We run timber yards and roadside loading with our own forestry cranes and excavators, and we repair them in our own workshops.
We need a hydraulic log grapple that hangs from the machine's rotator and loads bundles of logs.

1. Rated load 7,000 kg. The area enclosed with the tips touching is 0.86 m².
2. It opens to at least 2,300 mm between the tips, and also holds a single log of 200 mm.
3. The machine supplies oil at 200 bar, relieved at 250 bar, at up to 80 l/min. At full flow the grapple closes from fully open in 6 s or less.
4. Half open, each side presses at its tip with at least 20 kN, to dig into a pile.
5. It bolts to our rotators: six M16 bolts on a 173 mm circle. The rotator hangs on a swing link and offers two G1/2 oil lines.
6. Mass at most 850 kg. Shut, it is at most 1,000 mm high from the rotator face down, to fit our transport cradles.
7. It works outdoors all year in rain, bark and grit, and is greased by hand.
8. The structure lasts 250,000 grips at full pressure without a cracked weld.
9. Our fitters replace worn joints and seals without welding or machining.
10. We expect to take 300 a year, at a price of about €8,000 each without rotator.
11. The maker should be a general builder of heavy attachments, with its own machining, fabrication and painting, and regular suppliers of castings, forgings, hydraulics, heat treatment, plastics and rubber.

**Design reasoning**

## What the logs and the oil ask

The worst seat for the load is not at the tips. If 7,000 kg lies in the middle of the shut jaws, each jaw carries 34.3 kN at 530 mm from its pivot, or 18.2 kNm. The drive must hold that where its lever is shortest.

The second hard case is a log wedged against one jaw. The whole drive force then goes through whatever keeps the jaws in step. Digging, grit and 250,000 full grips decide the rest.

## One cylinder lying across, not two and not upright

The cylinder needs 465 mm of stroke and is 831 mm between its eyes when retracted. The folded jaws already take about 470 mm below the pivots. In the 1,000 mm allowed, 530 mm is left above them, so an upright cylinder doesn't fit.

Two short cylinders, one to each jaw, would use the same oil. They would double the rods, glands and seals, and the jaws would still need tying together. At €8,000 that loses. One floating cylinder pushes both jaws apart above their pivots, and one diagonal link keeps them in step.

The pivots stand 1,060 mm apart. The cylinder pins sit 118 mm outboard of and 60 mm above them. The lever is 60 mm shut, 132 mm near mid stroke and about 65 mm open.

## Choosing the bore

At the worst seat the cylinder must hold 18.2 kNm / 0.060 m = 303 kN, and the jaw's own weight adds about 15 kN. A 125 mm bore holds 307 kN at 250 bar, which is too little. A valve that locks the oil in would cure that, but not the weaker grip of 245 kN at 200 bar. A 160 mm bore takes 9.3 litres and 7 s to close, which is too slow. The 130 mm bore gives 265 kN at 200 bar, holds 332 kN at 250 bar and closes at 100 mm/s.

Near mid stroke each jaw gets 265 kN × 0.132 m = 35 kNm, or 27 kN at a tip 1.31 m away. Shut, it gets 16 kNm.

The barrel is 155 mm outside. Under the port flats 10.5 mm of wall remains: 25 × 130 / (2 × 10.5) = 155 MPa. The 80 mm rod is bought as hardened, chromed bar and screwed into its neck, so the hard skin is never welded. Taken as a strut over the full 1,296 mm between eyes, it buckles at about 2,480 kN.

## Jaws that pass each other

Jaws that stop tip to tip would still enclose 0.86 m², and a 200 mm log would lie loose in it. So one jaw is narrow, 532 mm over its arms, and swings between the arms of the other, which stand 568 mm apart inside. Shut, about 140 mm is left between the frame's lower edge and the inner arms.

All four arms are one 25 mm plate profile, laser cut. Cast arms would need patterns and machining, and the price doesn't carry that at this volume. The wedged log is estimated to put 490 MPa into the arms, beyond structural steel, so arms, lugs and tip plates are wear steel of 450 HB.

A 300 × 100 × 16 mm hollow section joins each pair of arms. Solid bars would add about 150 kg and bring the grapple to 900 kg, over the 850 kg allowed. In an even grip half the push, 133 kN, passes through the beam's short outboard wall of 100 × 16 mm: 83 MPa.

## Short pins beside the barrel

The cylinder axis is 60 mm above the pivots and the barrel's radius is 77.5 mm, so no pivot pin can run right across. Each jaw hangs on two short 70 mm pins. Each is held on both sides of a frame boss, by an arm and by a lug. All pivot holes of a jaw or frame are bored in line after welding, because the two pins of a jaw must share one axis.

The bosses of the narrow jaw stand inward from the frame and those of the wide jaw outward. One boss turned end for end does both.

## The link

The wedged log is estimated to load the link with 1.23 times the cylinder's force, or 410 kN. Its waist is 38 × 50 mm: 216 MPa in S355. The waist clears the sleeve on the pivot axis with the jaws open. It is cut alike on both edges so that the pull doesn't bend it.

## A frame in plate under a pressed saddle

Two 15 mm cheeks, a bent belly plate and a saddle form the frame. A saddle made of flat plates would have a seam at every crease, where the load turns downward. Pressing it from one 15 mm blank avoids them, and 300 a year carries a simple tool.

The rotator ring is 24.5 mm thick after skimming, with six 17.5 mm holes. Hanging, each bolt carries (7,000 + 750) × 9.81 / 6 = 12.7 kN. Four 10 mm gussets run from the ring down the cheeks, so that the saddle alone doesn't take the sway. Each pair stands 48 mm apart, which lets a socket reach the flange nut between them.

## Joints for grit and for the fitter

The link bush sees 410 kN / (60 × 69 mm) = 99 MPa. Tin bronze wouldn't last at that, so all ten bushes are case-hardened 16MnCr5 with spiral grease grooves. A dirt seal lies at each end of every seat. The bushes are ground to close to size when pressed in, so a new one needs no honing.

The seven pins are induction-hardened 42CrMo4, each locked by an M16 cross bolt and tapped M16 for a puller. Every boss and eye has 3 mm of side room for welding error. Hard shims fill it to 0.5 mm of float.

Eight grease nipples sit inside welded guards. The bosses' U guards have drain notches.

## Stops and hoses

Shut, both beams land on teeth on the cheeks, and the piston stays 4 mm from the gland. Open, the rod's tip lands on the base cap, so the piston's thread takes no blow.

There are no electrics. Two bought half-inch hoses rated 275 bar, in spiral guards, lead from G1/2 ports on the barrel to the rotator, and are plugged for delivery. At 80 l/min the oil runs at 10 m/s in the 13 mm hose bore and 17 m/s in the 10 mm fittings, and the return flow is 1.6 times as fast in opening. That comes with the G1/2 lines, but the pressure lost and the heat are still to be worked out, and the bores widened if they are too much.

## Assembly and service

1. Weld, bore and paint the frame, jaws, link and cylinder parts.
2. Press in bushes and seals.
3. Swing the inner jaw into the outer one and lower the frame over both.
4. Shim the pivots, then fit and bolt their pins.
5. Lay in the link and pin it to the inner jaw, then fit the cylinder, whose base pin also holds the link's other end.
6. Fit the hoses and test.

The cylinder comes out once its hoses and two pins are off. A 65 mm hole in the arms lets a drift reach the link pin.

## Check against the brief

- **Rated load 7,000 kg:** missed at the worst seat. A load at rest that presses straight down asks 318 kN there and trapped oil holds 332 kN, so a hoisting jerk of more than 4% can open the relief valve. A bundle that fills the jaws is estimated to ask 260 kN while it is hoisted, which is to be tested. The supply closes with only 265 kN, so the driver can't tighten the grip at the worst seat. Before release, a pilot-operated check valve must be added straight on the cylinder's base port, with a relief of its own that holds through a hoisting jerk but opens before digging can burst the barrel. That setting has to be worked out, and barrel, link and jaws checked at it. The valve also needs a place clear of the jaws, a pilot line from the rod side, and a size that passes the return flow in opening: 80 × 130² / (130² - 80²) = 129 l/min. The model doesn't have this valve or its relief yet.
- **Area 0.86 m²:** met. Straight chords along the arms, closed by the frame's lower edge, already enclose about 0.88 m², and the arms bow outward.
- **Opening 2,300 mm:** met, about 2,600 mm.
- **200 mm log:** met, the gap is about 140 mm.
- **Closing in 6 s:** met by calculation, 465 / 100 = 4.7 s at full flow. Hose losses are to be tested.
- **Tip force 20 kN half open:** met, 27 kN.
- **Rotator and oil lines:** met for the bolts and threads. The hoses' run to the rotator is to be tested over the whole stroke.
- **Mass 850 kg:** met by calculation, about 750 kg as the sum of the pieces. Weigh the first one.
- **Height 1,000 mm:** met, about 870 mm.
- **Grit and rain:** to be tested.
- **250,000 grips:** to be tested. The seams between belly plate and left bosses are the weakest, estimated at 300,000 grips with their toes ground smooth. That is only about 6% in hand on stress, so the stress there must be worked out closely before release, and the belly plate thickened if it falls short.
- **Repair without welding or machining:** met for pins, bushes, shims and seals.
- **€8,000:** not costed yet, which must be done before release. The single cylinder, the shared arm profile and plate instead of castings serve it.
- **Maker:** met for machining, welding and painting, and for the bought and hardened parts. The brief names no press for the 15 mm saddle, so a supplier for it has to be found.

There are three more weak spots, and the first two stay open. No valve on the cylinder holds the load if a hose bursts, so nobody may stand below. The check valve must hold it then too. At full extension the rod's guides are close together and take an estimated 31 kN, or 16 MPa on the gland's 80 × 25 mm band, which is why they are phenolic laminate. Their life at that load has to be worked out with the supplier. The flange suits a swinging rotator; a rigid mount would need a larger one.

design.py (build123d, millimetres) builds the pieces and their assembly, and ends with product, the parts list, where each made piece names the folder of its shop programs. Its other words: bodies: what moves as one, the first standing still; joins: how the copies of a body hold; joints: a tree, each at 0 in the pose drawn; stops: copies that meet at the end of a range; loops: pins that close a linkage; followers: pushed along until they touch; order: each copy with the way it comes from, and how far; show: about six seconds of the product at work; stands: false if it is held, hung or bolted down; mounted: what a wall, door or bench holds; flexes: a piece that bends as the hinge; part_of: the larger machine; carries: the load of its use; yearly: how many are made in a year; spec: the ratings, loads, sizes and flows of such a product; drives: what moves each axis; tools: tool points with their payload. Part 1 of 2:

FILE: design.py
"""Hydraulic log grapple, 0.86 m2: a welded frame, two jaws, one floating cylinder and one link. It lies folded shut."""
import functools
from math import acos, atan2, cos, degrees, hypot, pi, radians, sin, tan

from build123d import *


# ---- Axes. Heights count from the jaw pivots; on a jaw, u points to the other jaw and v up.
PIVOT_X = 530
CYLINDER_PIN = (-118, 60)  # u, v on both jaws
LINK_PIN = (127, -38)  # u, v on the inner jaw
INNER_LEAD = 3.5  # degrees by which the inner jaw's arms are ahead in closing
BORE, ROD_D, STROKE = 130, 80, 465  # bore and stroke
WORKING_BAR, RELIEF_BAR, LITRES_A_MINUTE = 200, 250, 80
RATED_LOAD_KG = 7000
OUTER_SWING, INNER_SWING, TIP_TO_TIP = 123.7, 122.3, 60  # what the stroke gives, and where the tips meet

# ---- Fits
PIVOT_D, PIN_D = 70, 60
PIN_PLAY, BUSH_PRESS, BUSH_WALL = 0.15, 0.09, 5
PIN_SEAL_W, PIN_SEAL_ROOM, EYE_BUSH_L = 4, 5, 55  # a dirt seal lies in each end of a seat
GREASE_W, GREASE_DEPTH, GREASE_LEAD, GREASE_STARTS = 3, 1, 90, 3  # spiral grooves, closer together than a joint swings
FEED_W, FEED_HOLE = 6, 4  # ring grooves and holes that lead the grease through a bush's wall
SIDE_GAP, END_FLOAT = 3, 0.5  # on each side of a boss or eye: room for what welding leaves, and what the shims leave of it
SHIM_T, SHIM_PLAY, PIVOT_SHIM_D, PIN_SHIM_D = SIDE_GAP - END_FLOAT, 0.5, 105, 95
LEAD_IN = 1
WELD_GAP, BEAM_PLAY = 0.2, (3, 1.5)  # a beam lies in one corner of its slots, with play for its 1% toward the other

# ---- Frame
FRAME_T, FRAME_Y = 15, 230
RING_TOP, RING_D, RING_PLATE, RING_T, RING_PROUD = 400, 235, 25, 24.5, 2  # the ring is skimmed flat after welding
BOLT_CIRCLE, FLANGE_HOLE, FLANGE_BOLTS = 173, 17.5, 6  # rotator flange, 6 x M16 on 173
OPENING = [(71, 0, 55), (29, 66.5, 8)]  # a quarter of the hose opening: x, y, radius
SADDLE_TOP, SADDLE_R = RING_TOP - RING_PROUD, 38
KNEE_X, KNEE_Z, SADDLE_LEAN = 410, 194, 20  # where the saddle stands on the cheeks
EAR_X, EAR_Z = 298, 270
SADDLE_Y = FRAME_Y - (SADDLE_TOP - KNEE_Z) * tan(radians(SADDLE_LEAN))
FACETS = [(0, 158, 23), (58, 180, 33), (90, SADDLE_Y, 90 - SADDLE_LEAN)]  # bearing, distance of the upper edge, slope
SADDLE_RIM = [(208, 60, 45), (243, 88, 45), (249, 124, 4), (EAR_X, 136, 36), (EAR_X, 178, 0), (KNEE_X + 20, 178, 0), (KNEE_X + 20, 240, 0)]  # a quarter: x, y, radius
GUSSET_T, GUSSET_GAP, GUSSET_Y, GUSSET_TOE = 10, 48, 70, 12  # a pair on each side, with room between them for the socket on a flange nut
NOSE_R, NOSE_RISE = 72, 26
KEEL_X, KEEL_Z, KEEL_R, KEEL_SLOPE = 230, -162, 100, 18  # lower edge of the cheeks
BELLY_T, BELLY_Z, BELLY_BEND_R, BELLY_K = FRAME_T, -148, 45, 0.43
STOP_W, STOP_FLANK = 40, 40  # the teeth on that edge, on which the jaws' beams land when shut
BELLY_END, BELLY_WINGS, BELLY_WING_Y, BELLY_NARROW_WING_Y = 201, (274, 250), 170, 195  # along the slope, and across; the left wings brace the bosses
WING_ROOT_R = 30  # where a wing leaves the end of the plate
WING_BEVEL, WING_SNIPE = 37, (18, 9)  # the left wings touch the bosses on a root face of this slope, with a V open below it, and are cut clear of their shoulders
BELLY_BAY, BELLY_BAY_Y, BELLY_SLOT_X, BELLY_SLOT_W = 54, 4, 150, 76  # room for the link and its lugs
BOSS_D, BOSS_LONG, BOSS_SHORT, BOSS_FLAT, BOSS_NIPPLE = 120, 51, 8, 54, 33
BOSS_L, BOSS_FLAT_L = BOSS_LONG + FRAME_T + BOSS_SHORT, BOSS_LONG - 2
BOSS_FOOT, SNIPE = 6, 8  # the boss's flared shoulder on the cheek, and the cut corner of the rib that meets it
PIVOT_BUSH_L = BOSS_L - 2 * PIN_SEAL_ROOM
RIB_T, RIB_L, RIB_TIP, RIB_ANGLE = 15, 34, 44, 15
GUARD_T, GUARD_W, GUARD_L, GUARD_H, GUARD_R = 5, 50, 43, 25, 8
GUARD_SET = 4  # from the end of the boss
GUARD_DRAIN = 8  # a notch under the end of each leg lets the rain out
CUP_D, CUP_BORE, CUP_H, CUP_FOOT = 40, 22, 16, 4
NIPPLE_D, NIPPLE_PITCH, NIPPLE_THREAD, NIPPLE_AF, NIPPLE_HEX, NIPPLE_H = 9.73, 0.907, 6, 11, 5, 15  # G1/8, DIN 71412 A
CAP_TAB, CAP_STRAP_W, CAP_STRAP_T = (10, 2, 8), 4, 1  # the dust cap's pull tab: width, thickness, height over the nipple

# ---- Jaws
ARM_T, LUG_T = 25, 20
ARM_HEAD, ARM_LOBE = (0, -40, 112), (76, 82, 96)  # u, v, radius
ARM_THROAT_FROM, ARM_THROAT = 6, [(350, -235), (900, -362), (1260, -150)]
ARM_BACK_FROM, ARM_BACK = 180, [(150, -385), (900, -465), (1279, -168)]
ARM_SEAT = (PIVOT_X, -337)  # the throat under the middle of the frame, where the shut arms cross
ACCESS_D = 65  # in line with the link pin: for the welding jig's bar, the boring bar and a drift
INNER_ARM_Y = FRAME_Y + BOSS_SHORT + SIDE_GAP
OUTER_ARM_Y = FRAME_Y + BOSS_LONG + SIDE_GAP
LUG_Y = FRAME_Y - FRAME_T - BOSS_LONG - SIDE_GAP  # outer faces of the side lugs
MIDDLE_LUG_Y = -36  # its far face
BEAM_W, BEAM_H, BEAM_WALL, BEAM_R, BEAM_AT, VENT_D = 300, 100, 16, 24, (81, -180), 6  # hot-finished section to EN 10210, and vent
BEAM_BEVEL = 10  # all round both ends, for the seams to the arms
LUG_EYE_R, LUG_PIVOT_R, LUG_BAND, LUG_ROOT = 62, 69, 18, (2, 148, 60)  # band and root
TIP_T, TIP_AT, TIP_SLOPE = 20, (1269, -159), 51
TIP_NOSE, TIP_CORNER, TIP_GUSSET_W, TIP_BEVEL, TIP_LAND = 55, 55, 60, 35, 6
TAB_AT, TAB_W, TAB_L = 130, 30, 20  # a tip plate's tabs in the arms: behind their ends, width, length
INNER_HEEL, OUTER_HEEL = (85, 150), (155, 180)  # length behind the ends of the arms: in the middle, at the arms
SLEEVE_D = 100
PIVOT_SLEEVE_L = BOSS_LONG - BOSS_SHORT
SPACER_L = LUG_Y + MIDDLE_LUG_Y - 2 * LUG_T
PIVOT_COLLAR_D, PIN_COLLAR_D, COLLAR_L, NOTCH_W, NOTCH_WALL = 100, 88, 32, 32, 6
PIN_RING_L, PIN_PROUD, PIN_TAPER = 10, 10, (1.5, 5)
PULLER = [(18, 26, 118), (16, 50, 0), (14, 56, 118)]  # M16 behind the cross hole, to draw a pin: diameter, depth, point
BOLT_D, BOLT_HOLE, PIVOT_BOLT_L, PIN_BOLT_L, LINK_BOLT_LEAN = 16, 16.5, 110, 100, 28
BOLT_HEAD_D, BOLT_KEY, NUT_AF, NUT_HEX, NUT_H = 24, 14, 24, 14.8, 19.6  # ISO 4762 and ISO 7040
INNER_PIVOT_PIN_L = INNER_ARM_Y + ARM_T + COLLAR_L - (LUG_Y - LUG_T)
OUTER_PIVOT_PIN_L = OUTER_ARM_Y + ARM_T + COLLAR_L - (LUG_Y - LUG_T)
ROD_PIN_L = LUG_Y + PIN_RING_L + PIN_PROUD - (MIDDLE_LUG_Y - LUG_T - COLLAR_L)
BASE_PIN_L = 2 * LUG_Y + PIN_RING_L + PIN_PROUD + COLLAR_L
LINK_PIN_L = LUG_Y + PIN_RING_L + PIN_PROUD + MIDDLE_LUG_Y + COLLAR_L

# ---- Link
EYE_X, EYE_Z = PIVOT_X - CYLINDER_PIN[0], CYLINDER_PIN[1]
LINK_X, LINK_Z = LINK_PIN[0] - PIVOT_X, LINK_PIN[1]
LINK_L = hypot(EYE_X - LINK_X, EYE_Z - LINK_Z)
LINK_SLOPE = degrees(atan2(EYE_Z - LINK_Z, EYE_X - LINK_X))
LINK_Y = (MIDDLE_LUG_Y - LUG_Y) / 2
LINK_T, LINK_DEPTH, LINK_EYE_R, LINK_FLAT, LINK_NECK_R, LINK_NECK = 50, 70, 62, 58, 100, 120
LINK_WAIST, LINK_WAIST_AT, LINK_WAIST_R, LINK_SHOULDER = 38, 112, 76, 280  # clears the spacer sleeve with the jaws open; alike on both edges, so that it isn't bent
LINK_EYE_L = SPACER_L - 2 * SIDE_GAP
LINK_RING_D, LINK_RING_L = 102, (LINK_EYE_L - LINK_T) / 2
LINK_BUSH_L = LINK_EYE_L - 2 * PIN_SEAL_ROOM

# ---- Cylinder. Lengths count from the mouth of the barrel toward its base.
CYLINDER_Y = (LUG_Y - LUG_T + MIDDLE_LUG_Y) / 2
EYE_D, EYE_FLAT, EYE_FLAT_W, EYE_L = 110, 49, CUP_D + 2 * CUP_FOOT + 2, LUG_Y - LUG_T - MIDDLE_LUG_Y - 2 * SIDE_GAP
BARREL_D, BARREL_L, MOUTH_X = 155, 625, -50
WELD_ROOT_D, WELD_BEVEL = BORE + 3, 6  # barrel and cap form a 60 degree V through the whole wall, backed by the cap's spigot
GLAND_THREAD, GLAND_THREAD_L, FINE_PITCH, RELIEF_W = 135, 20, 2, 5  # M135 x 2
GLAND_FLANGE, GLAND_L, GLAND_NOSE_D, GLAND_NOSE_L, GLAND_BORE, GLAND_PLAY = 10, 56, 118, 12, 80.6, 0.1
GLAND_RING_AT, STATIC_CORD, STATIC_DEPTH, STATIC_W, BACKUP_W = 33, 3.5, 2.8, 4.8, 1.4
WIPER, ROD_SEAL, ROD_BAND = (-8, 5, 88), (4, 10, 92), (21, 25, 85)  # grooves: start, width, diameter; the band's is to ISO 10766
WIPER_MOUTH, WIPER_H = 86, 8  # the lip stands out through the mouth, ISO 6195 A
PISTON_D, PISTON_BODY, PISTON_L, PISTON_TAIL_D, PISTON_GAP = 129.4, 52, 70, 92, 4  # the gap is left to the gland with the jaws shut
PISTON_BANDS, PISTON_BAND_W, PISTON_BAND_D, BAND_SLIT = (4, 33), 15, 125, 2  # grooves to ISO 10766
PISTON_SEAL, PISTON_CORD, PISTON_RING_D = (23, 6.3, 114.5), 5.3, 123.5
SPIGOT_D, SPIGOT_L, SPIGOT_RING_AT, ROD_THREAD, ROD_THREAD_END = 62, 16, 5, 60, 52  # M60 x 2
SPIGOT_GROOVE_W = STATIC_W + 2 * BACKUP_W  # the oil presses on this O-ring from either side, so it lies between two backup rings
ROD_TIP_D, ROD_TIP_END = 56, PISTON_L + 2  # the tip, not the piston, lands on the cap with the jaws open
LOCK_D, PISTON_LOCK_L, GLAND_LOCK, GLAND_LOCK_R = 8, 16, 5, 72.5  # set screws
SPANNER_HOLE, SPANNER_DEPTH, GLAND_SPANNER_R = 10, 8, 59
PISTON_SPANNER_R, PISTON_SPANNER_DEPTH = 55, 15  # for a face spanner
NECK_END, NECK_TOE, NECK_FOOT_D, NECK_FLARE = 120, 30, 96, (54, 64)  # from the centre of the rod eye
STUB_THREAD, STUB_THREAD_L, STUB_TIP_D, STUB_L, NECK_LOCK_L = 56, 42, 50, 54, 12  # the rod is screwed into the neck, M56 x 2
SOCKET_FLOOR, SOCKET_THREAD_END, NECK_LOCK_AT = NECK_END - STUB_L - 2, NECK_END - STUB_THREAD_L - 1, NECK_END - (STUB_THREAD_L + STUB_L) / 2 - 1
PISTON_AT = GLAND_L + PISTON_GAP
ROD_L = EYE_X - NECK_END + MOUTH_X + PISTON_AT  # from the neck to the piston
CAP_SPIGOT, CAP_STOP_D, CAP_L, CAP_END_D, CAP_TAPER = 15, 100, 45, 130, 24  # spigot and stop
CAP_STOP = BARREL_L - PISTON_AT - STROKE - ROD_TIP_END
CAP_EYE = EYE_X - MOUTH_X - BARREL_L
PORTS = [(585, 0, -1), (52, 38, 1)]  # place, turn toward the near side, way it faces
PORT_FLAT, PORT_FLAT_L, PORT_HOLE, PORT_BACK = 75.5, 42, 10, 22
BLOCK_L, BLOCK_W, BLOCK_H, BLOCK_EDGE, BLOCK_AXIS = 40, 32, 40, 6, 20
PIPE_D, PIPE_PITCH, PIPE_CORE, PIPE_L, PIPE_TAP_DEPTH, PIPE_DRILL_DEPTH = 20.96, 1.814, 19, 12, 16, 27  # G1/2, ISO 228

# ---- Hoses, 1/2 inch with two wire braids
FITTING_AF, FITTING_HEX, FITTING_GAP, FITTING_BORE = 27, 12, 3, 10
SWIVEL_L, TAIL_D, TAIL_L, FERRULE_D, FERRULE_L, CRIMP_L = 19, 17, 6, 26, 32, 26
HOSE_END_L = SWIVEL_L + TAIL_L + FERRULE_L
HOSE_D, HOSE_BORE, WRAP_D, WRAP_PITCH, WRAP_GAP, WRAP_SET = 22, 13, 27, 19.5, 1, 3
CLOSING_HOSE = [(280, 56, 159), (90, 70, 165), (-25, 80, 169), (-254, 100, 172), (-466, 108, 172), (-684, 116, 170)], (-1, 0.04, 0)
OPENING_HOSE = [(188, -22, 138), (301, -50, 153), (414, -70, 173), (519, -46, 191), (578, 19, 203), (580, 98, 208), (514, 166, 210), (432, 184, 210), (350, 190, 210)], (-1, 0.02, 0)
HOSE_GIVE = 12  # degrees by which the saddle may bend the loop aside


# ---- Outlines and profiles
def polar(circle, angle):
    x, y, r = circle
    return x + r * cos(radians(angle)), y + r * sin(radians(angle))


def belt(wheels):
    """The face inside a belt that runs anticlockwise round circles (x, y, radius); a negative radius is a hollow, 0 a corner."""
    runs = []
    for a, b in zip(wheels, wheels[1:] + wheels[:1]):
        out = degrees(atan2(b[1] - a[1], b[0] - a[0]) - acos((a[2] - b[2]) / hypot(b[0] - a[0], b[1] - a[1])))
        runs.append((Vector(polar(a, out)), Vector(polar(b, out))))
    edges = []
    for (start, end), (following, _) in zip(runs, runs[1:] + runs[:1]):
        edges.append(Edge.make_line(start, end))
        if (following - end).length > 1e-6:
            edges.append(Edge.make_tangent_arc(end, end - start, following))
    return Face(Wire(edges))


def rounded(corners):
    """The face of an anticlockwise polygon whose corners (x, y, radius) are rounded."""
    wheels = []
    for before, (x, y, r), after in zip(corners[-1:] + corners, corners, corners[1:] + corners[:1]):
        a, b = (Vector(x - before[0], y - before[1]).normalized(), Vector(after[0] - x, after[1] - y).normalized())
        centre = Vector(x, y) + (b - a) * (r / abs(a.cross(b).Z))
        wheels.append((centre.X, centre.Y, r if a.cross(b).Z > 0 else -r))
    return belt(wheels)


def four_quarters(quarter):
    half = quarter + [(-x, y, r) for x, y, r in quarter[::-1]]
    whole = half + [(x, -y, r) for x, y, r in half[::-1]]
    return [corner for corner, following in zip(whole, whole[1:] + whole[:1]) if corner != following]


def turn(profile, mode=Mode.ADD):
    """Revolves (diameter, z) corners about Z in the part that is being built."""
    revolve(Face(Wire.make_polygon([(d / 2, 0, z) for d, z in profile])), Axis.Z, mode=mode)


def tube_profile(d, bore, length, edge=LEAD_IN):
    return [(bore + 2 * edge, 0), (d - 2 * edge, 0), (d, edge), (d, length - edge), (d - 2 * edge, length), (bore + 2 * edge, length), (bore, length - edge), (bore, edge)]


def ring_profile(start, width, d, other_d):
    return [(d, start), (other_d, start), (other_d, start + width), (d, start + width)]


def drill(at, along, d, depth, point=0):
    """A hole in the part that is being built; point is the angle of the drill's tip."""
    tip = d / 2 / tan(radians(point / 2)) if point else 0
    section = Face(Wire.make_polygon([(0, 0, 0), (d / 2, 0, 0), (d / 2, 0, depth), (0, 0, depth + tip)]))
    add(Plane(at, z_dir=along) * Solid.revolve(section, 360, Axis.Z), mode=Mode.SUBTRACT)


def hexagon(af, start, length):
    """A hexagon with chamfered corners, along Z."""
    corners = af / cos(radians(30))
    with BuildPart() as part:
        with BuildSketch(Plane.XY.offset(start)):
            RegularPolygon(af / 2, 6, major_radius=False)
        extrude(amount=length)
        drop = (corners - af) / 3 + 0.5
        turn([(0, start), (af - 0.5, start), (corners + 1, start + drop), (corners + 1, start + length - drop), (af - 0.5, start + length), (0, start + length)], Mode.INTERSECT)
    return part.part


BEAM_PLACE = Pos(*BEAM_AT) * Rot(0, 0, -KEEL_SLOPE)


def on_beam(a, b, r):
    at = (BEAM_PLACE * Pos(a, b)).position
    return at.X, at.Y, r


LOW = (Align.CENTER, Align.CENTER, Align.MIN)
HIGH = (Align.CENTER, Align.CENTER, Align.MAX)


# ---- Frame
def saddle_body(under, depth):
    """The saddle's faceted crown as a solid, `under` below its outer skin; the skin's top is z = 0."""
    with BuildPart() as body:
        with Locations((0, 0, -under)):
            Box(2 * KNEE_X + 60, 4 * FRAME_Y, depth - under, align=HIGH)
        for bearing, distance, slope in FACETS:
            for b in sorted({bearing, 180 - bearing, 180 + bearing, -bearing % 360}):
                normal = Vector(*polar((0, 0, sin(radians(slope))), b), cos(radians(slope)))
                split(bisect_by=Plane(Vector(polar((0, 0, distance), b)) - normal * under, z_dir=normal), keep=Keep.BOTTOM)
        skin = [face for face in body.faces() if face.normal_at().Z > 0.1]
        creases = [edge for edge in body.edges() if sum(edge in face.edges() for face in skin) == 2]
        fillet(creases, SADDLE_R - under)
    return body.part


def make_saddle():
    depth = SADDLE_TOP - KNEE_Z
    outside, inside = saddle_body(0, depth + 10), saddle_body(FRAME_T, depth + 20)
    side = [(KNEE_X, -depth), (EAR_X, EAR_Z - SADDLE_TOP), (EAR_X, FRAME_T)]
    with BuildPart() as saddle:
        add(outside)
        add(inside, mode=Mode.SUBTRACT)
        with BuildSketch(Plane.XZ):
            Polygon(*side, *[(-x, z) for x, z in side[::-1]], align=None)
        extrude(amount=2 * FRAME_Y, both=True, mode=Mode.INTERSECT)
        extrude(rounded(four_quarters(SADDLE_RIM)), SADDLE_TOP, both=True, mode=Mode.INTERSECT)
        Cylinder(RING_D / 2 + WELD_GAP, 4 * FRAME_T, mode=Mode.SUBTRACT)
    return saddle.part


def make_rotator_ring():
    with BuildPart() as ring:
        with BuildSketch():
            Circle(RING_D / 2)
            add(rounded(four_quarters(OPENING)), mode=Mode.SUBTRACT)
            with PolarLocations(BOLT_CIRCLE / 2, FLANGE_BOLTS, start_angle=90):
                Circle(FLANGE_HOLE / 2, mode=Mode.SUBTRACT)
        extrude(amount=RING_T)
    return ring.part


def make_saddle_gusset():
    """A knee plate from the ring down a cheek, which keeps the saddle from swaying; x counts from the middle of the frame, y from the pivots."""
    ring, crown, cheek = RING_TOP - RING_T, SADDLE_TOP - FRAME_T, FRAME_Y - FRAME_T
    crease = SADDLE_Y - FRAME_T * tan(radians(90 - SADDLE_LEAN) / 2)
    knee = crown - (cheek - crease) / tan(radians(SADDLE_LEAN))
    with BuildPart() as gusset:
        with BuildSketch():
            add(rounded([(cheek - GUSSET_TOE, 0, 0), (cheek, 0, 0), (cheek, knee, 0), (crease, crown, SADDLE_R - FRAME_T), (RING_D / 2 + crown - ring, crown, 0),
                         (RING_D / 2, ring, 0), (GUSSET_Y, ring, 0), (GUSSET_Y, ring - GUSSET_TOE, 0)]))
        extrude(amount=GUSSET_T)
    return gusset.part


def make_cheek():
    half = [(KEEL_X - KEEL_R * tan(radians(KEEL_SLOPE / 2)), KEEL_Z + KEEL_R, KEEL_R), (PIVOT_X, 0, NOSE_R), (PIVOT_X, NOSE_RISE, NOSE_R), (KNEE_X, KNEE_Z, 0)]
    end, top = BEAM_W / 2 - BEAM_R, BEAM_H / 2
    stop = [on_beam(end - STOP_W, top, 0), on_beam(end, top, 0), on_beam(end + STOP_FLANK, top + STOP_FLANK, 0), on_beam(end - STOP_W - STOP_FLANK, top + STOP_FLANK, 0)]
    with BuildPart() as cheek:
        with BuildSketch():
            add(belt(half + [(-x, y, r) for x, y, r in half[::-1]]))
            for side in (1, -1):
                add(belt([(side * (u - PIVOT_X), v, r) for u, v, r in stop[::side]]))
            with Locations((PIVOT_X, 0), (-PIVOT_X, 0)):
                Circle(BOSS_D / 2 + WELD_GAP, mode=Mode.SUBTRACT)
        extrude(amount=FRAME_T)
    return cheek.part


BELLY_BEND_FROM = KEEL_X - (BELLY_BEND_R + BELLY_T) * tan(radians(KEEL_SLOPE / 2))
BELLY_ALLOWANCE = radians(KEEL_SLOPE) * (BELLY_BEND_R + BELLY_K * BELLY_T)
WING_FACE = Plane(Vector(-PIVOT_X, 0, -BELLY_Z) + Vector(0, 0, -BOSS_D / 2).rotate(Axis.Y, -WING_BEVEL), z_dir=Vector(0, 0, 1).rotate(Axis.Y, -WING_BEVEL))


def belly_blank():
    y, slope_from, slot = FRAME_Y - FRAME_T, BELLY_BEND_FROM + BELLY_ALLOWANCE, BELLY_SLOT_W / 2
    end, left, right, bay = (slope_from + length for length in (BELLY_END, *BELLY_WINGS, BELLY_BAY))
    return rounded([(right, -y, 0), (right, -BELLY_NARROW_WING_Y, 0), (end, -BELLY_WING_Y, WING_ROOT_R), (end, BELLY_WING_Y, WING_ROOT_R), (right, BELLY_NARROW_WING_Y, 0), (right, y, 0),
                    (WING_SNIPE[0] - left, y, 0), (-left, y - WING_SNIPE[1], 0), (-left, BELLY_WING_Y, 0), (-end, BELLY_WING_Y, WING_ROOT_R), (-end, BELLY_BAY_Y, 10), (-bay, BELLY_BAY_Y, 15),
                    (-bay, LINK_Y + slot, 10), (-BELLY_SLOT_X, LINK_Y + slot, 20), (-BELLY_SLOT_X, LINK_Y - slot, 20), (-bay, LINK_Y - slot, 10),
                    (-bay, -BELLY_NARROW_WING_Y, 15), (-left, -BELLY_NARROW_WING_Y, 0), (-left, WING_SNIPE[1] - y, 0), (WING_SNIPE[0] - left, -y, 0)])


def make_belly_plate():
    blank = belly_blank()
    middle = split(split(blank, Plane.YZ.offset(BELLY_BEND_FROM), Keep.BOTTOM), Plane.YZ.offset(-BELLY_BEND_FROM), Keep.TOP)
    ends = {way: split(blank, Plane((way * (BELLY_BEND_FROM + BELLY_ALLOWANCE), 0, 0), z_dir=(way, 0, 0))).moved(Pos(-way * BELLY_ALLOWANCE, 0)) for way in (1, -1)}
    with BuildPart() as belly:
        extrude(middle, BELLY_T, dir=(0, 0, 1))
        edges = belly.faces().filter_by(Axis.X).group_by(Axis.X)
        for way, faces in ((1, edges[-1]), (-1, edges[0])):
            bend_axis = Axis((way * BELLY_BEND_FROM, 0, BELLY_T + BELLY_BEND_R), (0, -way, 0))
            revolve(faces, bend_axis, KEEL_SLOPE)
            extrude(ends[way].rotate(bend_axis, KEEL_SLOPE), BELLY_T, dir=Vector(0, 0, 1).rotate(Axis.Y, -way * KEEL_SLOPE))
        split(bisect_by=WING_FACE, keep=Keep.BOTTOM)
    return belly.part


BOSS_SHOULDER = [(BOSS_D, BOSS_LONG - BOSS_FOOT - 1), (BOSS_D + 2 * BOSS_FOOT, BOSS_LONG - 1), (BOSS_D + 2 * BOSS_FOOT, BOSS_LONG), (BOSS_D, BOSS_LONG)]


def make_frame_boss():
    """z = 0 is the end that stands far out of the cheek."""
    with BuildPart() as boss:
        turn(tube_profile(BOSS_D, PIVOT_D + 2 * BUSH_WALL, BOSS_L))
        turn(BOSS_SHOULDER)
        with Locations((0, BOSS_FLAT, 0)):
            Box(BOSS_D, BOSS_D, BOSS_FLAT_L, align=(Align.CENTER, Align.MIN, Align.MIN), mode=Mode.SUBTRACT)
        drill((0, BOSS_D / 2, BOSS_NIPPLE), (0, -1, 0), NIPPLE_D, BOSS_D / 2)
    return boss.part


def make_boss_rib():
    with BuildPart() as rib:
        extrude(rounded([(SNIPE, 0, 0), (RIB_L, 0, 0), (RIB_L, RIB_TIP, 5), (0, BOSS_LONG - 3, 0), (0, SNIPE, 0)]), RIB_T)
    return rib.part


def make_nipple_guard():
    """A U whose back lies on z = 0."""
    with BuildPart() as guard:
        with BuildSketch(Plane.XZ):
            with Locations((0, GUARD_L)):
                RectangleRounded(GUARD_W, 2 * GUARD_L, GUARD_R + GUARD_T)
                RectangleRounded(GUARD_W - 2 * GUARD_T, 2 * (GUARD_L - GUARD_T), GUARD_R, mode=Mode.SUBTRACT)
        extrude(amount=-GUARD_H)
        split(bisect_by=Plane.XY.offset(GUARD_L), keep=Keep.BOTTOM)
        with Locations((0, 0, GUARD_L)):
            Box(2 * GUARD_W, 2 * GUARD_DRAIN, 2 * GUARD_DRAIN, mode=Mode.SUBTRACT)
    return guard.part


def make_tube(d, bore, length):
    with BuildPart() as tube:
        turn(tube_profile(d, bore, length))
    return tube.part


def cup_profile():
    foot, ring = CUP_D + 2 * CUP_FOOT, tube_profile(CUP_D, CUP_BORE, CUP_H)
    return [ring[0], (foot, 0), (foot, LEAD_IN), (CUP_D, LEAD_IN + CUP_FOOT), *ring[3:]]


def make_nipple_cup():
    with BuildPart() as cup:
        turn(cup_profile())
    return cup.part


# ---- Jaws
@functools.cache
def arm_outline():
    with BuildSketch() as outline:
        with BuildLine():
            for circle, start, points, way in ((ARM_LOBE, ARM_THROAT_FROM, ARM_THROAT, -90), (ARM_HEAD, ARM_BACK_FROM, ARM_BACK, 90)):
                at, heading = polar(circle, start), polar((0, 0, 1), start + way)
                for point in points:
                    arc = TangentArc(at, point, tangent=heading)
                    at, heading = point, arc % 1
            Line(ARM_THROAT[-1], ARM_BACK[-1])
            Line(polar(ARM_LOBE, ARM_THROAT_FROM), polar(ARM_HEAD, ARM_BACK_FROM))
        make_face()
        add(belt([ARM_HEAD, ARM_LOBE]))
    return outline.face()


def make_jaw_arm():
    """One plate serves both jaws."""
    with BuildPart() as arm:
        with BuildSketch():
            add(arm_outline())
            Circle(PIVOT_D / 2, mode=Mode.SUBTRACT)
            with Locations(Rot(0, 0, -INNER_LEAD) * Pos(*LINK_PIN)):
                Circle(ACCESS_D / 2, mode=Mode.SUBTRACT)
            with Locations(Pos(*TIP_AT) * Rot(0, 0, TIP_SLOPE) * Pos(-TAB_AT, 0)):
                Rectangle(TAB_W + 2 * WELD_GAP, TIP_T + 2 * WELD_GAP, mode=Mode.SUBTRACT)
        extrude(amount=ARM_T)
    return arm.part


def make_lug(cylinder_pin, link_pin):
    """A plate that closes round the cross beam and carries the pivot and the pins named."""
    a, b, band = BEAM_W / 2 - BEAM_R, BEAM_H / 2 - BEAM_R, BEAM_R + LUG_BAND
    wheels = [on_beam(-a, -b, band), on_beam(a, -b, band), on_beam(a, b, band)]
    wheels += [(*LINK_PIN, LUG_EYE_R)] if link_pin else [on_beam(LUG_ROOT[0], LUG_ROOT[1], -LUG_ROOT[2])]
    wheels += [(0, 0, LUG_PIVOT_R)] * (cylinder_pin != link_pin) + [(*CYLINDER_PIN, LUG_EYE_R)] * cylinder_pin
    with BuildPart() as lug:
        with BuildSketch():
            add(belt(wheels))
            Circle(PIVOT_D / 2, mode=Mode.SUBTRACT)
            with Locations(*[CYLINDER_PIN] * cylinder_pin, *[LINK_PIN] * link_pin):
                Circle(PIN_D / 2, mode=Mode.SUBTRACT)
            with Locations(BEAM_PLACE * Pos(BEAM_PLAY[0] / 2, -BEAM_PLAY[1] / 2)):
                RectangleRounded(BEAM_W + 2 * WELD_GAP + BEAM_PLAY[0], BEAM_H + 2 * WELD_GAP + BEAM_PLAY[1], BEAM_R + WELD_GAP, mode=Mode.SUBTRACT)
        extrude(amount=LUG_T)
    return lug.part


def make_cylinder_lug():
    return make_lug(True, False)


def make_middle_lug():
    return make_lug(True, True)


def make_link_lug():
    return make_lug(False, True)


def make_beam(half_length):
    with BuildPart() as beam:
        with BuildSketch():
            RectangleRounded(BEAM_W, BEAM_H, BEAM_R)
            RectangleRounded(BEAM_W - 2 * BEAM_WALL, BEAM_H - 2 * BEAM_WALL, BEAM_R - BEAM_WALL, mode=Mode.SUBTRACT)
        extrude(amount=half_length, both=True)
        chamfer([edge for end in beam.faces().filter_by(Axis.Z) for edge in end.outer_wire().edges()], BEAM_BEVEL)
        drill((0, -BEAM_H / 2, 0), (0, 1, 0), VENT_D, 2 * BEAM_WALL)
    return beam.part


def make_inner_beam():
    return make_beam(INNER_ARM_Y)


def make_outer_beam():
    return make_beam(OUTER_ARM_Y)


def tip_outline(half_width, heel):
    """x runs toward the edge, from the ends of the arms."""
    front, back = TAB_W / 2 - TAB_AT, -TAB_W / 2 - TAB_AT
    tab = [(front, half_width, 0), (front, half_width + TAB_L, 3), (back, half_width + TAB_L, 3), (back, half_width, 0)]
    half = [(TIP_NOSE, half_width - TIP_CORNER, 25), (8, half_width - 6, 0), (0, half_width, 0), *tab, (-heel[1], half_width, 0),
            (-heel[1], half_width - 15, 0), (-heel[0], half_width - TIP_GUSSET_W, 50)]
    return rounded(half + [(x, -y, r) for x, y, r in half[::-1]])


def make_tip_plate(half_width, heel):
    with BuildPart() as plate:
        extrude(tip_outline(half_width, heel), TIP_T, dir=(0, 0, 1))
        for side in (1, -1):
            split(bisect_by=Plane((TIP_NOSE, 0, (TIP_T + side * TIP_LAND) / 2), z_dir=(sin(radians(TIP_BEVEL)), 0, side * cos(radians(TIP_BEVEL)))), keep=Keep.BOTTOM)
    return plate.part


def make_inner_tip_plate():
    return make_tip_plate(INNER_ARM_Y, INNER_HEEL)


def make_outer_tip_plate():
    return make_tip_plate(OUTER_ARM_Y, OUTER_HEEL)


def make_pivot_sleeve():
    return make_tube(SLEEVE_D, PIVOT_D, PIVOT_SLEEVE_L)


def make_spacer_sleeve():
    return make_tube(SLEEVE_D, PIVOT_D + 2 * BUSH_WALL, SPACER_L)


def make_pin_ring():
    return make_tube(PIN_COLLAR_D, PIN_D, PIN_RING_L)


def make_collar(d, bore):
    """The cross bolt's head and nut sit in the two notches."""
    with BuildPart() as collar:
        turn(tube_profile(d, bore, COLLAR_L))
        with PolarLocations(bore / 2 + NOTCH_WALL, 2, start_angle=90):
            Box(d, NOTCH_W, COLLAR_L, align=(Align.MIN, Align.CENTER, Align.MIN), mode=Mode.SUBTRACT)
        drill((0, d / 2, COLLAR_L / 2), (0, -1, 0), BOLT_HOLE, d)
    return collar.part


def make_pivot_collar():
    return make_collar(PIVOT_COLLAR_D, PIVOT_D)


def make_pin_collar():
    return make_collar(PIN_COLLAR_D, PIN_D)


def pin_profile(d, length):
    """z = 0 is the bolted end; the other end is tapered to find the bores."""
    return [(0, 0), (d - 2 * LEAD_IN, 0), (d, LEAD_IN), (d, length - PIN_TAPER[1]), (d - 2 * PIN_TAPER[0], length), (0, length)]


def make_pin(bore, length):
    with BuildPart() as pin:
        turn(pin_profile(bore - PIN_PLAY, length))
        drill((0, bore / 2, COLLAR_L / 2), (0, -1, 0), BOLT_HOLE, bore)
        for hole in PULLER:
            drill((0, 0, 0), (0, 0, 1), *hole)
    return pin.part


def make_inner_pivot_pin():
    return make_pin(PIVOT_D, INNER_PIVOT_PIN_L)


def make_outer_pivot_pin():
    return make_pin(PIVOT_D, OUTER_PIVOT_PIN_L)


def make_rod_pin():
    return make_pin(PIN_D, ROD_PIN_L)


def make_base_pin():
    return make_pin(PIN_D, BASE_PIN_L)


def make_link_pin():
    return make_pin(PIN_D, LINK_PIN_L)


def bush_profile(size, length):
    """The bore is ground over size by what it closes in the press."""
    return tube_profile(size + 2 * BUSH_WALL + BUSH_PRESS, size + BUSH_PRESS, length)


def feed_grooves(size, length):
    """Start, width and diameter of the ring grooves in the middle of a bush: outside and inside."""
    start = (length - FEED_W) / 2
    return (start, FEED_W, size + 2 * BUSH_WALL - 2 * GREASE_DEPTH), (start, FEED_W, size + 3 * GREASE_DEPTH)


def make_bush(size, length, fed_through_wall):
    """The spiral grooves carry the grease over the whole length, and out past the seals."""
    inner_r, outer_r = size / 2 - GREASE_DEPTH, size / 2 + GREASE_DEPTH
    section = Face(Wire.make_polygon([(inner_r, 0, -GREASE_W), (outer_r, 0, -GREASE_W), (outer_r, 0, 0), (inner_r, 0, 0)]))
    groove = Solid.sweep(section, Edge.make_helix(GREASE_LEAD, GREASE_LEAD, size / 2), is_frenet=True).moved(Pos(0, 0, -GREASE_W))
    with BuildPart() as bush:
        turn(bush_profile(size, length))
        with PolarLocations(0, GREASE_STARTS):
            add(groove, mode=Mode.SUBTRACT)
        if fed_through_wall:
            outside, inside = feed_grooves(size, length)
            turn(ring_profile(*outside, 2 * size), Mode.SUBTRACT)
            turn(ring_profile(*inside, size / 2), Mode.SUBTRACT)
            drill((0, size, length / 2), (0, -1, 0), FEED_HOLE, 2 * size)
    return bush.part


def make_pivot_bush():
    return make_bush(PIVOT_D, PIVOT_BUSH_L, True)


def make_eye_bush():
    """An eye has two, greased from the room between them."""
    return make_bush(PIN_D, EYE_BUSH_L, False)


def make_link_bush():
    return make_bush(PIN_D, LINK_BUSH_L, True)


def make_shim(d, size):
    """A thrust washer of hard strip. It is cut 0.5 to 3 thick, and the fitter stacks it to leave the end float; the nominal one is drawn."""
    with BuildPart() as shim:
        with BuildSketch():
            Circle(d / 2)
            Circle((size + SHIM_PLAY) / 2, mode=Mode.SUBTRACT)
        extrude(amount=SHIM_T)
    return shim.part


def make_pivot_shim():
    return make_shim(PIVOT_SHIM_D, PIVOT_D)


def make_pin_shim():
    return make_shim(PIN_SHIM_D, PIN_D)


# ---- Link
def link_outline():
    edge = [(LINK_WAIST_AT, LINK_WAIST / 2 + LINK_WAIST_R, -LINK_WAIST_R), (LINK_SHOULDER, 0, LINK_DEPTH / 2), (LINK_L - LINK_NECK, LINK_DEPTH / 2 + LINK_NECK_R, -LINK_NECK_R)]
    with BuildSketch() as outline:
        add(belt([(0, 0, LINK_EYE_R), *[(x, -y, r) for x, y, r in edge], (LINK_L, 0, LINK_EYE_R), *edge[::-1]]))
        split(bisect_by=Plane.ZX.offset(LINK_FLAT), keep=Keep.BOTTOM)
        with Locations((0, 0), (LINK_L, 0)):
            Circle(PIN_D / 2 + BUSH_WALL, mode=Mode.SUBTRACT)
    return outline.face()


def make_link_bar():
    with BuildPart() as bar:
        extrude(link_outline(), LINK_T, dir=(0, 0, 1))
        for x in (0, LINK_L):
            drill((x, LINK_FLAT, LINK_T / 2), (0, -1, 0), NIPPLE_D, LINK_FLAT)
    return bar.part


def make_link_ring():
    return make_tube(LINK_RING_D, PIN_D + 2 * BUSH_WALL, LINK_RING_L)


# ---- Cylinder
def make_cylinder_eye():
    with BuildPart() as eye:
        turn(tube_profile(EYE_D, PIN_D + 2 * BUSH_WALL, EYE_L))
        with Locations((0, EYE_FLAT, EYE_L / 2)):
            Box(EYE_D, EYE_D, EYE_FLAT_W, align=(Align.CENTER, Align.MIN, Align.CENTER), mode=Mode.SUBTRACT)
        drill((0, EYE_D / 2, EYE_L / 2), (0, -1, 0), NIPPLE_D, EYE_D / 2)
    return eye.part


def barrel_profile():
    relief_end = GLAND_THREAD_L + RELIEF_W
    return [(GLAND_THREAD + 2 * LEAD_IN, 0), (BARREL_D, 0), (BARREL_D, BARREL_L - WELD_BEVEL), (WELD_ROOT_D, BARREL_L), (BORE + LEAD_IN, BARREL_L), (BORE, BARREL_L - LEAD_IN / 2),
            (BORE, relief_end + 4), (BORE + 2, relief_end), (GLAND_THREAD + 0.6, relief_end), (GLAND_THREAD + 0.6, GLAND_THREAD_L), (GLAND_THREAD, GLAND_THREAD_L), (GLAND_THREAD, LEAD_IN)]


def port_place(port):
    """On the barrel: z along the port's thread, outward from the oil hole; y up from the flat."""
    at, angle, way = port
    return Rot(0, 0, angle) * Pos(0, PORT_FLAT, at) * Rot(0, 90 - 90 * way, 0)


def make_barrel():
    with BuildPart() as barrel:
        turn(barrel_profile())
        for port in PORTS:
            with Locations(port_place(port) * Pos(0, 0, PORT_BACK - BLOCK_L / 2)):
                Box(BARREL_D, BLOCK_H, PORT_FLAT_L, align=(Align.CENTER, Align.MIN, Align.CENTER), mode=Mode.SUBTRACT)
            mouth = port_place(port).position
            drill(mouth, (-mouth.X, -mouth.Y, 0), PORT_HOLE, BARREL_D / 4)
    return barrel.part


def make_port_block():
    with BuildPart() as block:
        with BuildSketch(Plane.XY.offset(PORT_BACK)):
            Rectangle(BLOCK_W, BLOCK_H, align=(Align.CENTER, Align.MIN))
        extrude(amount=-BLOCK_L)
        chamfer(block.faces().sort_by(Axis.Y)[-1].edges().sort_by(Axis.Z)[:3], BLOCK_EDGE)
        drill((0, BLOCK_AXIS, PORT_BACK), (0, 0, -1), PIPE_CORE, PIPE_DRILL_DEPTH, 140)
        drill((0, BLOCK_AXIS, PORT_BACK), (0, 0, -1), PIPE_D, PIPE_TAP_DEPTH)
        drill((0, 0, 0), (0, 1, 0), PORT_HOLE, BLOCK_AXIS)
    return block.part


def cap_profile():
    """z = 0 lies on the end of the barrel."""
    spigot, edge = BORE - 2 * GLAND_PLAY, LEAD_IN
    return [(0, -CAP_STOP), (CAP_STOP_D - 2 * edge, -CAP_STOP), (CAP_STOP_D, edge - CAP_STOP), (CAP_STOP_D, -CAP_SPIGOT), (spigot - 2 * edge, -CAP_SPIGOT), (spigot, edge - CAP_SPIGOT),
            (spigot, 0), (WELD_ROOT_D, 0), (BARREL_D, WELD_BEVEL), (BARREL_D, CAP_L - CAP_TAPER), (CAP_END_D, CAP_L), (0, CAP_L)]


def make_base_cap():
    with BuildPart() as cap:
        turn(cap_profile())
        with Locations((0, 0, CAP_EYE)):
            Cylinder(EYE_D / 2, EYE_L, rotation=(0, 90, 0), mode=Mode.SUBTRACT)
    return cap.part


def neck_profile():
    """z = 0 is the centre of the rod eye."""
    relief = STUB_THREAD + 0.6
    return [(0, NECK_TOE), (NECK_FOOT_D, NECK_TOE), (NECK_FOOT_D, NECK_FLARE[0]), (ROD_D, NECK_FLARE[1]), (ROD_D, NECK_END), (STUB_THREAD + 2 * LEAD_IN, NECK_END),
            (STUB_THREAD, NECK_END - LEAD_IN), (STUB_THREAD, SOCKET_THREAD_END), (relief, SOCKET_THREAD_END), (relief, SOCKET_FLOOR), (0, SOCKET_FLOOR)]


def make_rod_neck():
    with BuildPart() as neck:
        turn(neck_profile())
        Cylinder(EYE_D / 2, EYE_L, rotation=(0, 90, 0), mode=Mode.SUBTRACT)
        drill((0, -ROD_D / 2, NECK_LOCK_AT), (0, 1, 0), LOCK_D, ROD_D / 2)
    return neck.part


def stub_profile():
    """The rod's end in the neck, from its tip to the shoulder."""
    tip, thread_end, relief = -ROD_L - STUB_L, -ROD_L - STUB_THREAD_L, STUB_THREAD - 1.5 * FINE_PITCH
    return [(0, tip), (STUB_TIP_D - 2 * LEAD_IN, tip), (STUB_TIP_D, tip + LEAD_IN), (STUB_TIP_D, thread_end), (STUB_THREAD, thread_end + 3), (STUB_THREAD, -ROD_L - RELIEF_W),
            (relief, -ROD_L - RELIEF_W), (relief, -ROD_L), (ROD_D - LEAD_IN, -ROD_L), (ROD_D, LEAD_IN / 2 - ROD_L)]


def rod_profile():
    """z = 0 is the shoulder for the piston. The shank is the bar as sold: induction hardened, ground to f7 and chromed."""
    d, spigot, edge = ROD_D, SPIGOT_D - GLAND_PLAY, LEAD_IN
    groove, relief = SPIGOT_D - 2 * STATIC_DEPTH, ROD_THREAD - 1.5 * FINE_PITCH
    return [(d, -PIN_TAPER[1]), (d - 2 * PIN_TAPER[0], 0), (spigot, 0), (spigot, SPIGOT_RING_AT), (groove, SPIGOT_RING_AT), (groove, SPIGOT_RING_AT + SPIGOT_GROOVE_W), (spigot, SPIGOT_RING_AT + SPIGOT_GROOVE_W),
            (spigot, SPIGOT_L), (relief, SPIGOT_L), (relief, SPIGOT_L + RELIEF_W), (ROD_THREAD, SPIGOT_L + RELIEF_W), (ROD_THREAD, ROD_THREAD_END - 3), (ROD_TIP_D, ROD_THREAD_END),
            (ROD_TIP_D, ROD_TIP_END - edge), (ROD_TIP_D - 2 * edge, ROD_TIP_END), (0, ROD_TIP_END)]


def make_piston_rod():
    with BuildPart() as rod:
        turn(stub_profile() + rod_profile())
        fillet(rod.edges().filter_by(GeomType.CIRCLE).filter_by_position(Axis.Z, 0, 0).sort_by(SortBy.RADIUS)[0], 0.8)
    return rod.part


PISTON_GROOVES = [(at, PISTON_BAND_W, PISTON_BAND_D) for at in PISTON_BANDS] + [PISTON_SEAL]
PISTON_LOCK_AT = (PISTON_BODY + PISTON_L) / 2


def piston_profile():
    edge = LEAD_IN
    return [(SPIGOT_D + 2 * edge, 0), (PISTON_D - 2 * edge, 0), (PISTON_D, edge), (PISTON_D, PISTON_BODY - edge), (PISTON_D - 2 * edge, PISTON_BODY), (PISTON_TAIL_D, PISTON_BODY),
            (PISTON_TAIL_D, PISTON_L - edge), (PISTON_TAIL_D - 2 * edge, PISTON_L), (SPIGOT_D + 2 * edge, PISTON_L), (SPIGOT_D, PISTON_L - edge), (SPIGOT_D, ROD_THREAD_END),
            (ROD_THREAD, ROD_THREAD_END - edge), (ROD_THREAD, SPIGOT_L + 3 * edge), (SPIGOT_D, SPIGOT_L + 2 * edge), (SPIGOT_D, 2 * edge)]


def make_piston():
    with BuildPart() as piston:
        turn(piston_profile())
        for groove in PISTON_GROOVES:
            turn(ring_profile(*groove, BARREL_D), Mode.SUBTRACT)
        drill((0, PISTON_TAIL_D / 2, PISTON_LOCK_AT), (0, -1, 0), LOCK_D, PISTON_TAIL_D / 2)
        for side in (1, -1):
            drill((side * PISTON_SPANNER_R, 0, PISTON_BODY), (0, 0, -1), SPANNER_HOLE, PISTON_SPANNER_DEPTH, 118)
    return piston.part


GLAND_GROOVES = [(0, RELIEF_W, GLAND_THREAD - 1.5 * FINE_PITCH), (GLAND_RING_AT, BACKUP_W + STATIC_W, BORE - 2 * STATIC_DEPTH)]


def gland_profile():
    """z = 0 is the seat of the flange on the barrel."""
    d, edge, nose = BORE - GLAND_PLAY, LEAD_IN, GLAND_L - GLAND_NOSE_L
    return [(WIPER_MOUTH, -GLAND_FLANGE), (BARREL_D - 2 * edge, -GLAND_FLANGE), (BARREL_D, edge - GLAND_FLANGE), (BARREL_D, 0), (GLAND_THREAD, 0),
            (GLAND_THREAD, GLAND_THREAD_L), (d, GLAND_THREAD_L + 2.5), (d, nose - edge), (d - 2 * edge, nose), (GLAND_NOSE_D, nose), (GLAND_NOSE_D, GLAND_L - edge), (GLAND_NOSE_D - 2 * edge, GLAND_L),
            (GLAND_BORE + 2 * edge, GLAND_L), (GLAND_BORE, GLAND_L - edge), (GLAND_BORE, WIPER[0] + edge), (WIPER_MOUTH, WIPER[0] + edge)]


def make_gland():
    with BuildPart() as gland:
        turn(gland_profile())
        for groove in GLAND_GROOVES:
            turn(ring_profile(*groove, BARREL_D + 2), Mode.SUBTRACT)
        for groove in (WIPER, ROD_SEAL, ROD_BAND):
            turn(ring_profile(*groove, ROD_D), Mode.SUBTRACT)
        drill((0, GLAND_LOCK_R, -GLAND_FLANGE), (0, 0, 1), GLAND_LOCK, GLAND_FLANGE)
        for side in (1, -1):
            drill((side * GLAND_SPANNER_R, 0, -GLAND_FLANGE), (0, 0, 1), SPANNER_HOLE, SPANNER_DEPTH, 118)
    return gland.part


# ---- Bought parts
def make_band(start, width, d, other_d, slit=0):
    with BuildPart() as band:
        turn(ring_profile(start, width, d, other_d))
        if slit:
            with Locations((0, 0, start)):
                Box(other_d, slit, width, align=(Align.MIN, Align.CENTER, Align.MIN), mode=Mode.SUBTRACT)
    return band.part


def make_lip_seal(start, width, d):
    """A U-cup whose lips face +z and press on rod and groove."""
    end, lip = start + width - 0.5, (d - ROD_D) / 3
    with BuildPart() as seal:
        turn([(ROD_D, start), (d, start), (d + 0.6, end), (d - lip, end), ((d + ROD_D) / 2, start + width / 2), (ROD_D + lip, end), (ROD_D - 0.9, end)])
    return seal.part


def make_wiper(start, width, d):
    """Its foot snaps into the groove; its lip leans out through the gland's mouth and presses on the rod."""
    heel = start + width
    tip = heel - WIPER_H
    with BuildPart() as wiper:
        turn([(ROD_D + 1, heel), (d + 0.4, heel), (d + 0.4, start + 0.2), (WIPER_MOUTH - 0.5, start + 0.2), (ROD_D + 1, tip), (ROD_D - 0.9, tip), (ROD_D + 1, start + 1)])
    return wiper.part


def make_pin_seal(size):
    """z = 0 is the mouth of its seat. The lip faces outward: it keeps dirt out and lets old grease pass."""
    seat, front = size + 2 * BUSH_WALL + BUSH_PRESS, PIN_SEAL_ROOM - PIN_SEAL_W
    with BuildPart() as seal:
        turn([(seat, front), (seat, PIN_SEAL_ROOM), (size + 1, PIN_SEAL_ROOM), (size - 1, front), (size + 2, front), (size + BUSH_WALL, front + PIN_SEAL_W / 2), (seat - 3, front)])
    return seal.part

def make_o_ring(bore, cord):
    with BuildPart() as ring:
        Torus((bore + cord) / 2, cord / 2)
    return ring.part


def make_cross_bolt(length):
    with BuildPart() as bolt:
        turn([(0, -length), (BOLT_D - 1.2, -length), (BOLT_D, 0.6 - length), (BOLT_D, 0), (BOLT_HEAD_D, 0), (BOLT_HEAD_D, BOLT_D - 1.6), (BOLT_HEAD_D - 3, BOLT_D), (0, BOLT_D)])
        with BuildSketch(Plane.XY.offset(BOLT_D)):
            RegularPolygon(BOLT_KEY / 2, 6, major_radius=False)
        extrude(amount=-0.55 * BOLT_D, mode=Mode.SUBTRACT)
    return bolt.part


def make_lock_nut():
    body = hexagon(NUT_AF, 0, NUT_HEX)
    with BuildPart() as nut:
        add(body)
        turn([(0, NUT_HEX), (NUT_AF - 1.4, NUT_HEX), (NUT_AF - 1.4, NUT_H - 1.7), (NUT_AF - 4.8, NUT_H), (0, NUT_H)])
        drill((0, 0, 0), (0, 0, 1), BOLT_D, NUT_H)
    return nut.part


def make_set_screw(d, length):
    with BuildPart() as screw:
        turn([(0, -length), (0.85 * d, -length), (d, 0.075 * d - length), (d, 0), (0, 0)])
        with BuildSketch():
            RegularPolygon(d / 4, 6, major_radius=False)
        extrude(amount=-d / 2, mode=Mode.SUBTRACT)
    return screw.part


def make_grease_nipple():
    body = hexagon(NIPPLE_AF, 0, NIPPLE_HEX)
    with BuildPart() as nipple:
        add(body)
        turn([(2.5, -NIPPLE_THREAD), (NIPPLE_D, -NIPPLE_THREAD), (NIPPLE_D, 0), (8, NIPPLE_HEX), (5, NIPPLE_H - 6), (6.5, NIPPLE_H - 4), (6.5, NIPPLE_H - 2), (4, NIPPLE_H), (2.5, NIPPLE_H)])
        drill((0, 0, 0), (0, 0, 1), 2.5, NIPPLE_H)
    return nipple.part


def make_nipple_cap():
    """It is pulled off by its tab, and stays on the nipple by a strap and ring."""
    with BuildPart() as cap:
        turn([(6, NIPPLE_H - 6), (11, NIPPLE_H - 6), (11, NIPPLE_H + 1), (8, NIPPLE_H + 3), (0, NIPPLE_H + 3), (0, NIPPLE_H), (6.5, NIPPLE_H), (6.5, NIPPLE_H - 4.5)])
        with Locations((0, 0, NIPPLE_H + 1)):
            Box(CAP_TAB[0], CAP_TAB[1], CAP_TAB[2] - 1, align=LOW)
        turn(ring_profile(NIPPLE_HEX, CAP_STRAP_T, 8, 12))
        with BuildSketch(Plane.XZ):
            with Locations((4, NIPPLE_HEX)):
                RectangleRounded(6.5, NIPPLE_H - NIPPLE_HEX, 2, align=(Align.MIN, Align.MIN))
                with Locations((0, CAP_STRAP_T)):
                    Rectangle(6.5 - CAP_STRAP_T, NIPPLE_H - NIPPLE_HEX - 2 * CAP_STRAP_T, align=(Align.MIN, Align.MIN), mode=Mode.SUBTRACT)
        extrude(amount=CAP_STRAP_W / 2, both=True)
    return cap.part


def make_port_adapter():
    body = hexagon(FITTING_AF, 0, FITTING_HEX)
    with BuildPart() as adapter:
        add(body)
        with Locations((0, 0, -PIPE_L)):
            Cylinder(PIPE_D / 2, 2 * PIPE_L + FITTING_HEX + FITTING_GAP, align=LOW)
        Cylinder(FITTING_BORE / 2, 4 * (PIPE_L + FITTING_HEX), mode=Mode.SUBTRACT)
    return adapter.part


def make_hose_end():
    """z = 0 is the mouth of the swivel nut."""
    body = hexagon(FITTING_AF, 0, SWIVEL_L)
    ferrule = SWIVEL_L + TAIL_L
    with BuildPart() as end:
        add(body)
        turn([(0, SWIVEL_L), (TAIL_D, SWIVEL_L), (TAIL_D, ferrule), (FERRULE_D - 3, ferrule), (FERRULE_D, ferrule + 1.5), (FERRULE_D, HOSE_END_L), (0, HOSE_END_L)])
        drill((0, 0, 0), (0, 0, 1), PIPE_D, PIPE_L)
        drill((0, 0, 0), (0, 0, 1), FITTING_BORE, HOSE_END_L)
        turn(ring_profile(HOSE_END_L - CRIMP_L, CRIMP_L, HOSE_BORE, HOSE_D), Mode.SUBTRACT)
    return end.part


def make_hose_plug():
    """z = 0 is the mouth of the swivel nut that it shuts."""
    body = hexagon(FITTING_AF, -FITTING_GAP - FITTING_HEX, FITTING_HEX)
    with BuildPart() as plug:
        add(body)
        with Locations((0, 0, -FITTING_GAP)):
            Cylinder(PIPE_D / 2, FITTING_GAP + PIPE_L, align=LOW)
    return plug.part


def make_hose(path):
    with BuildPart() as hose:
        with BuildSketch(Plane(path @ 0, z_dir=path % 0)):
            Circle(HOSE_D / 2)
            Circle(HOSE_BORE / 2, mode=Mode.SUBTRACT)
        sweep(path=path)
        for end, way in ((0, -1), (1, 1)):
            with BuildSketch(Plane(path @ end, z_dir=(path % end) * way)):
                Circle(HOSE_D / 2)
                Circle(HOSE_BORE / 2, mode=Mode.SUBTRACT)
            extrude(amount=CRIMP_L)
    return hose.part


def make_hose_wrap(path):
    """A flat band wound round the hose."""
    turns, steps = int(path.length / WRAP_PITCH) - 1, 8
    pitch = (path.length - 2 * WRAP_SET + WRAP_GAP) / (turns + 1)
    corners = [(HOSE_D, 0), (WRAP_D, 0), (WRAP_D, pitch - WRAP_GAP), (HOSE_D, pitch - WRAP_GAP)]
    stations = [path.position_at(k / 200) for k in range(201)]
    line = Edge.make_spline(stations, parameters=[k * path.length / 200 for k in range(201)]).geom_adaptor()

    def point(turn_at, d, along):
        s, angle = WRAP_SET + turn_at * pitch + along, 2 * pi * turn_at
        across = Vector(line.DN(s, 1)).cross(Vector(0, 0, 1)).normalized()
        up = across.cross(Vector(line.DN(s, 1))).normalized()
        return Vector(line.Value(s)) + (across * sin(angle) - up * cos(angle)) * (d / 2)

    faces = []
    for k in range(turns):
        rims = [Edge.make_spline([point(k + i / steps, *corner) for i in range(steps + 1)],
                                 [(point(end + 0.001, *corner) - point(end - 0.001, *corner)) * (500 / steps) for end in (k, k + 1)],
                                 parameters=list(range(steps + 1)), scale=False) for corner in corners]
        faces += [Face.make_surface_from_curves(a, b) for a, b in zip(rims, rims[1:] + rims[:1])]
    for end in (0, turns):
        a, b, c, d = (point(end, *corner) for corner in corners)
        faces.append(Face.make_surface_from_curves(Edge.make_line(a, b), Edge.make_line(d, c)))
    band = Solid(Shell(faces)).fix()
    with BuildPart() as wrap:
        add(band)
    return wrap.part


# ---- Places
PIVOT_Z = -arm_outline().bounding_box().min.Y  # it lies on the outer jaw's arms
NEAR, FAR = -1, 1
FRAME = Pos(0, 0, PIVOT_Z)
UP = Rot(-90, 0, 0)  # z along the y of a place


def across(x, z, y, way):
    """z along the pins, toward the near or the far side, and y up."""
    return FRAME * Plane((x, y, z), (-way, 0, 0), (0, way, 0)).location


def along(x):
    """z along the cylinder toward its base, and y up."""
    return FRAME * Plane((x, CYLINDER_Y, EYE_Z), (0, 1, 0), (1, 0, 0)).location


def inner(y):
    """A plate of the inner jaw, by its far face."""
    return across(-PIVOT_X, 0, y, NEAR)


def outer(y):
    """A plate of the outer jaw, by its near face."""
    return across(PIVOT_X, 0, y, FAR)


def both_ends(place, length):
    return [place, place * Pos(0, 0, length) * Rot(0, 180, 0)]


SIDES = (NEAR, FAR)
LEAD = Rot(0, 0, INNER_LEAD)
TIP_PLACE = Pos(*TIP_AT) * Rot(0, 0, TIP_SLOPE) * UP * Pos(0, 0, -TIP_T / 2)
BOSSES = [across(-PIVOT_X, 0, side * (LUG_Y + SIDE_GAP), side) for side in SIDES] + [across(PIVOT_X, 0, side * (OUTER_ARM_Y - SIDE_GAP), -side) for side in SIDES]
GUSSETS = [FRAME * Plane((way * (GUSSET_GAP + GUSSET_T) / 2, 0, 0), (0, side, 0), (side, 0, 0)).location * Pos(0, 0, -GUSSET_T / 2) for side in SIDES for way in (-1, 1)]
LINK = across(LINK_X, LINK_Z, LINK_Y, NEAR) * Rot(0, 0, LINK_SLOPE)
LINK_EYES = [LINK * Pos(x, 0, -LINK_EYE_L / 2) for x in (0, LINK_L)]
EYES = [across(x, EYE_Z, CYLINDER_Y + EYE_L / 2, NEAR) for x in (-EYE_X, EYE_X)]
CUPS = [eye * Pos(0, EYE_FLAT, EYE_L / 2) * UP for eye in EYES] + [boss * Pos(0, LINK_FLAT, LINK_EYE_L / 2) * UP for boss in LINK_EYES]
NIPPLES = [boss * Pos(0, BOSS_FLAT, BOSS_NIPPLE) * UP for boss in BOSSES] + CUPS
PIVOT_COLLARS = [across(x, 0, side * (y + ARM_T + COLLAR_L), -side) for x, y in ((-PIVOT_X, INNER_ARM_Y), (PIVOT_X, OUTER_ARM_Y)) for side in SIDES]
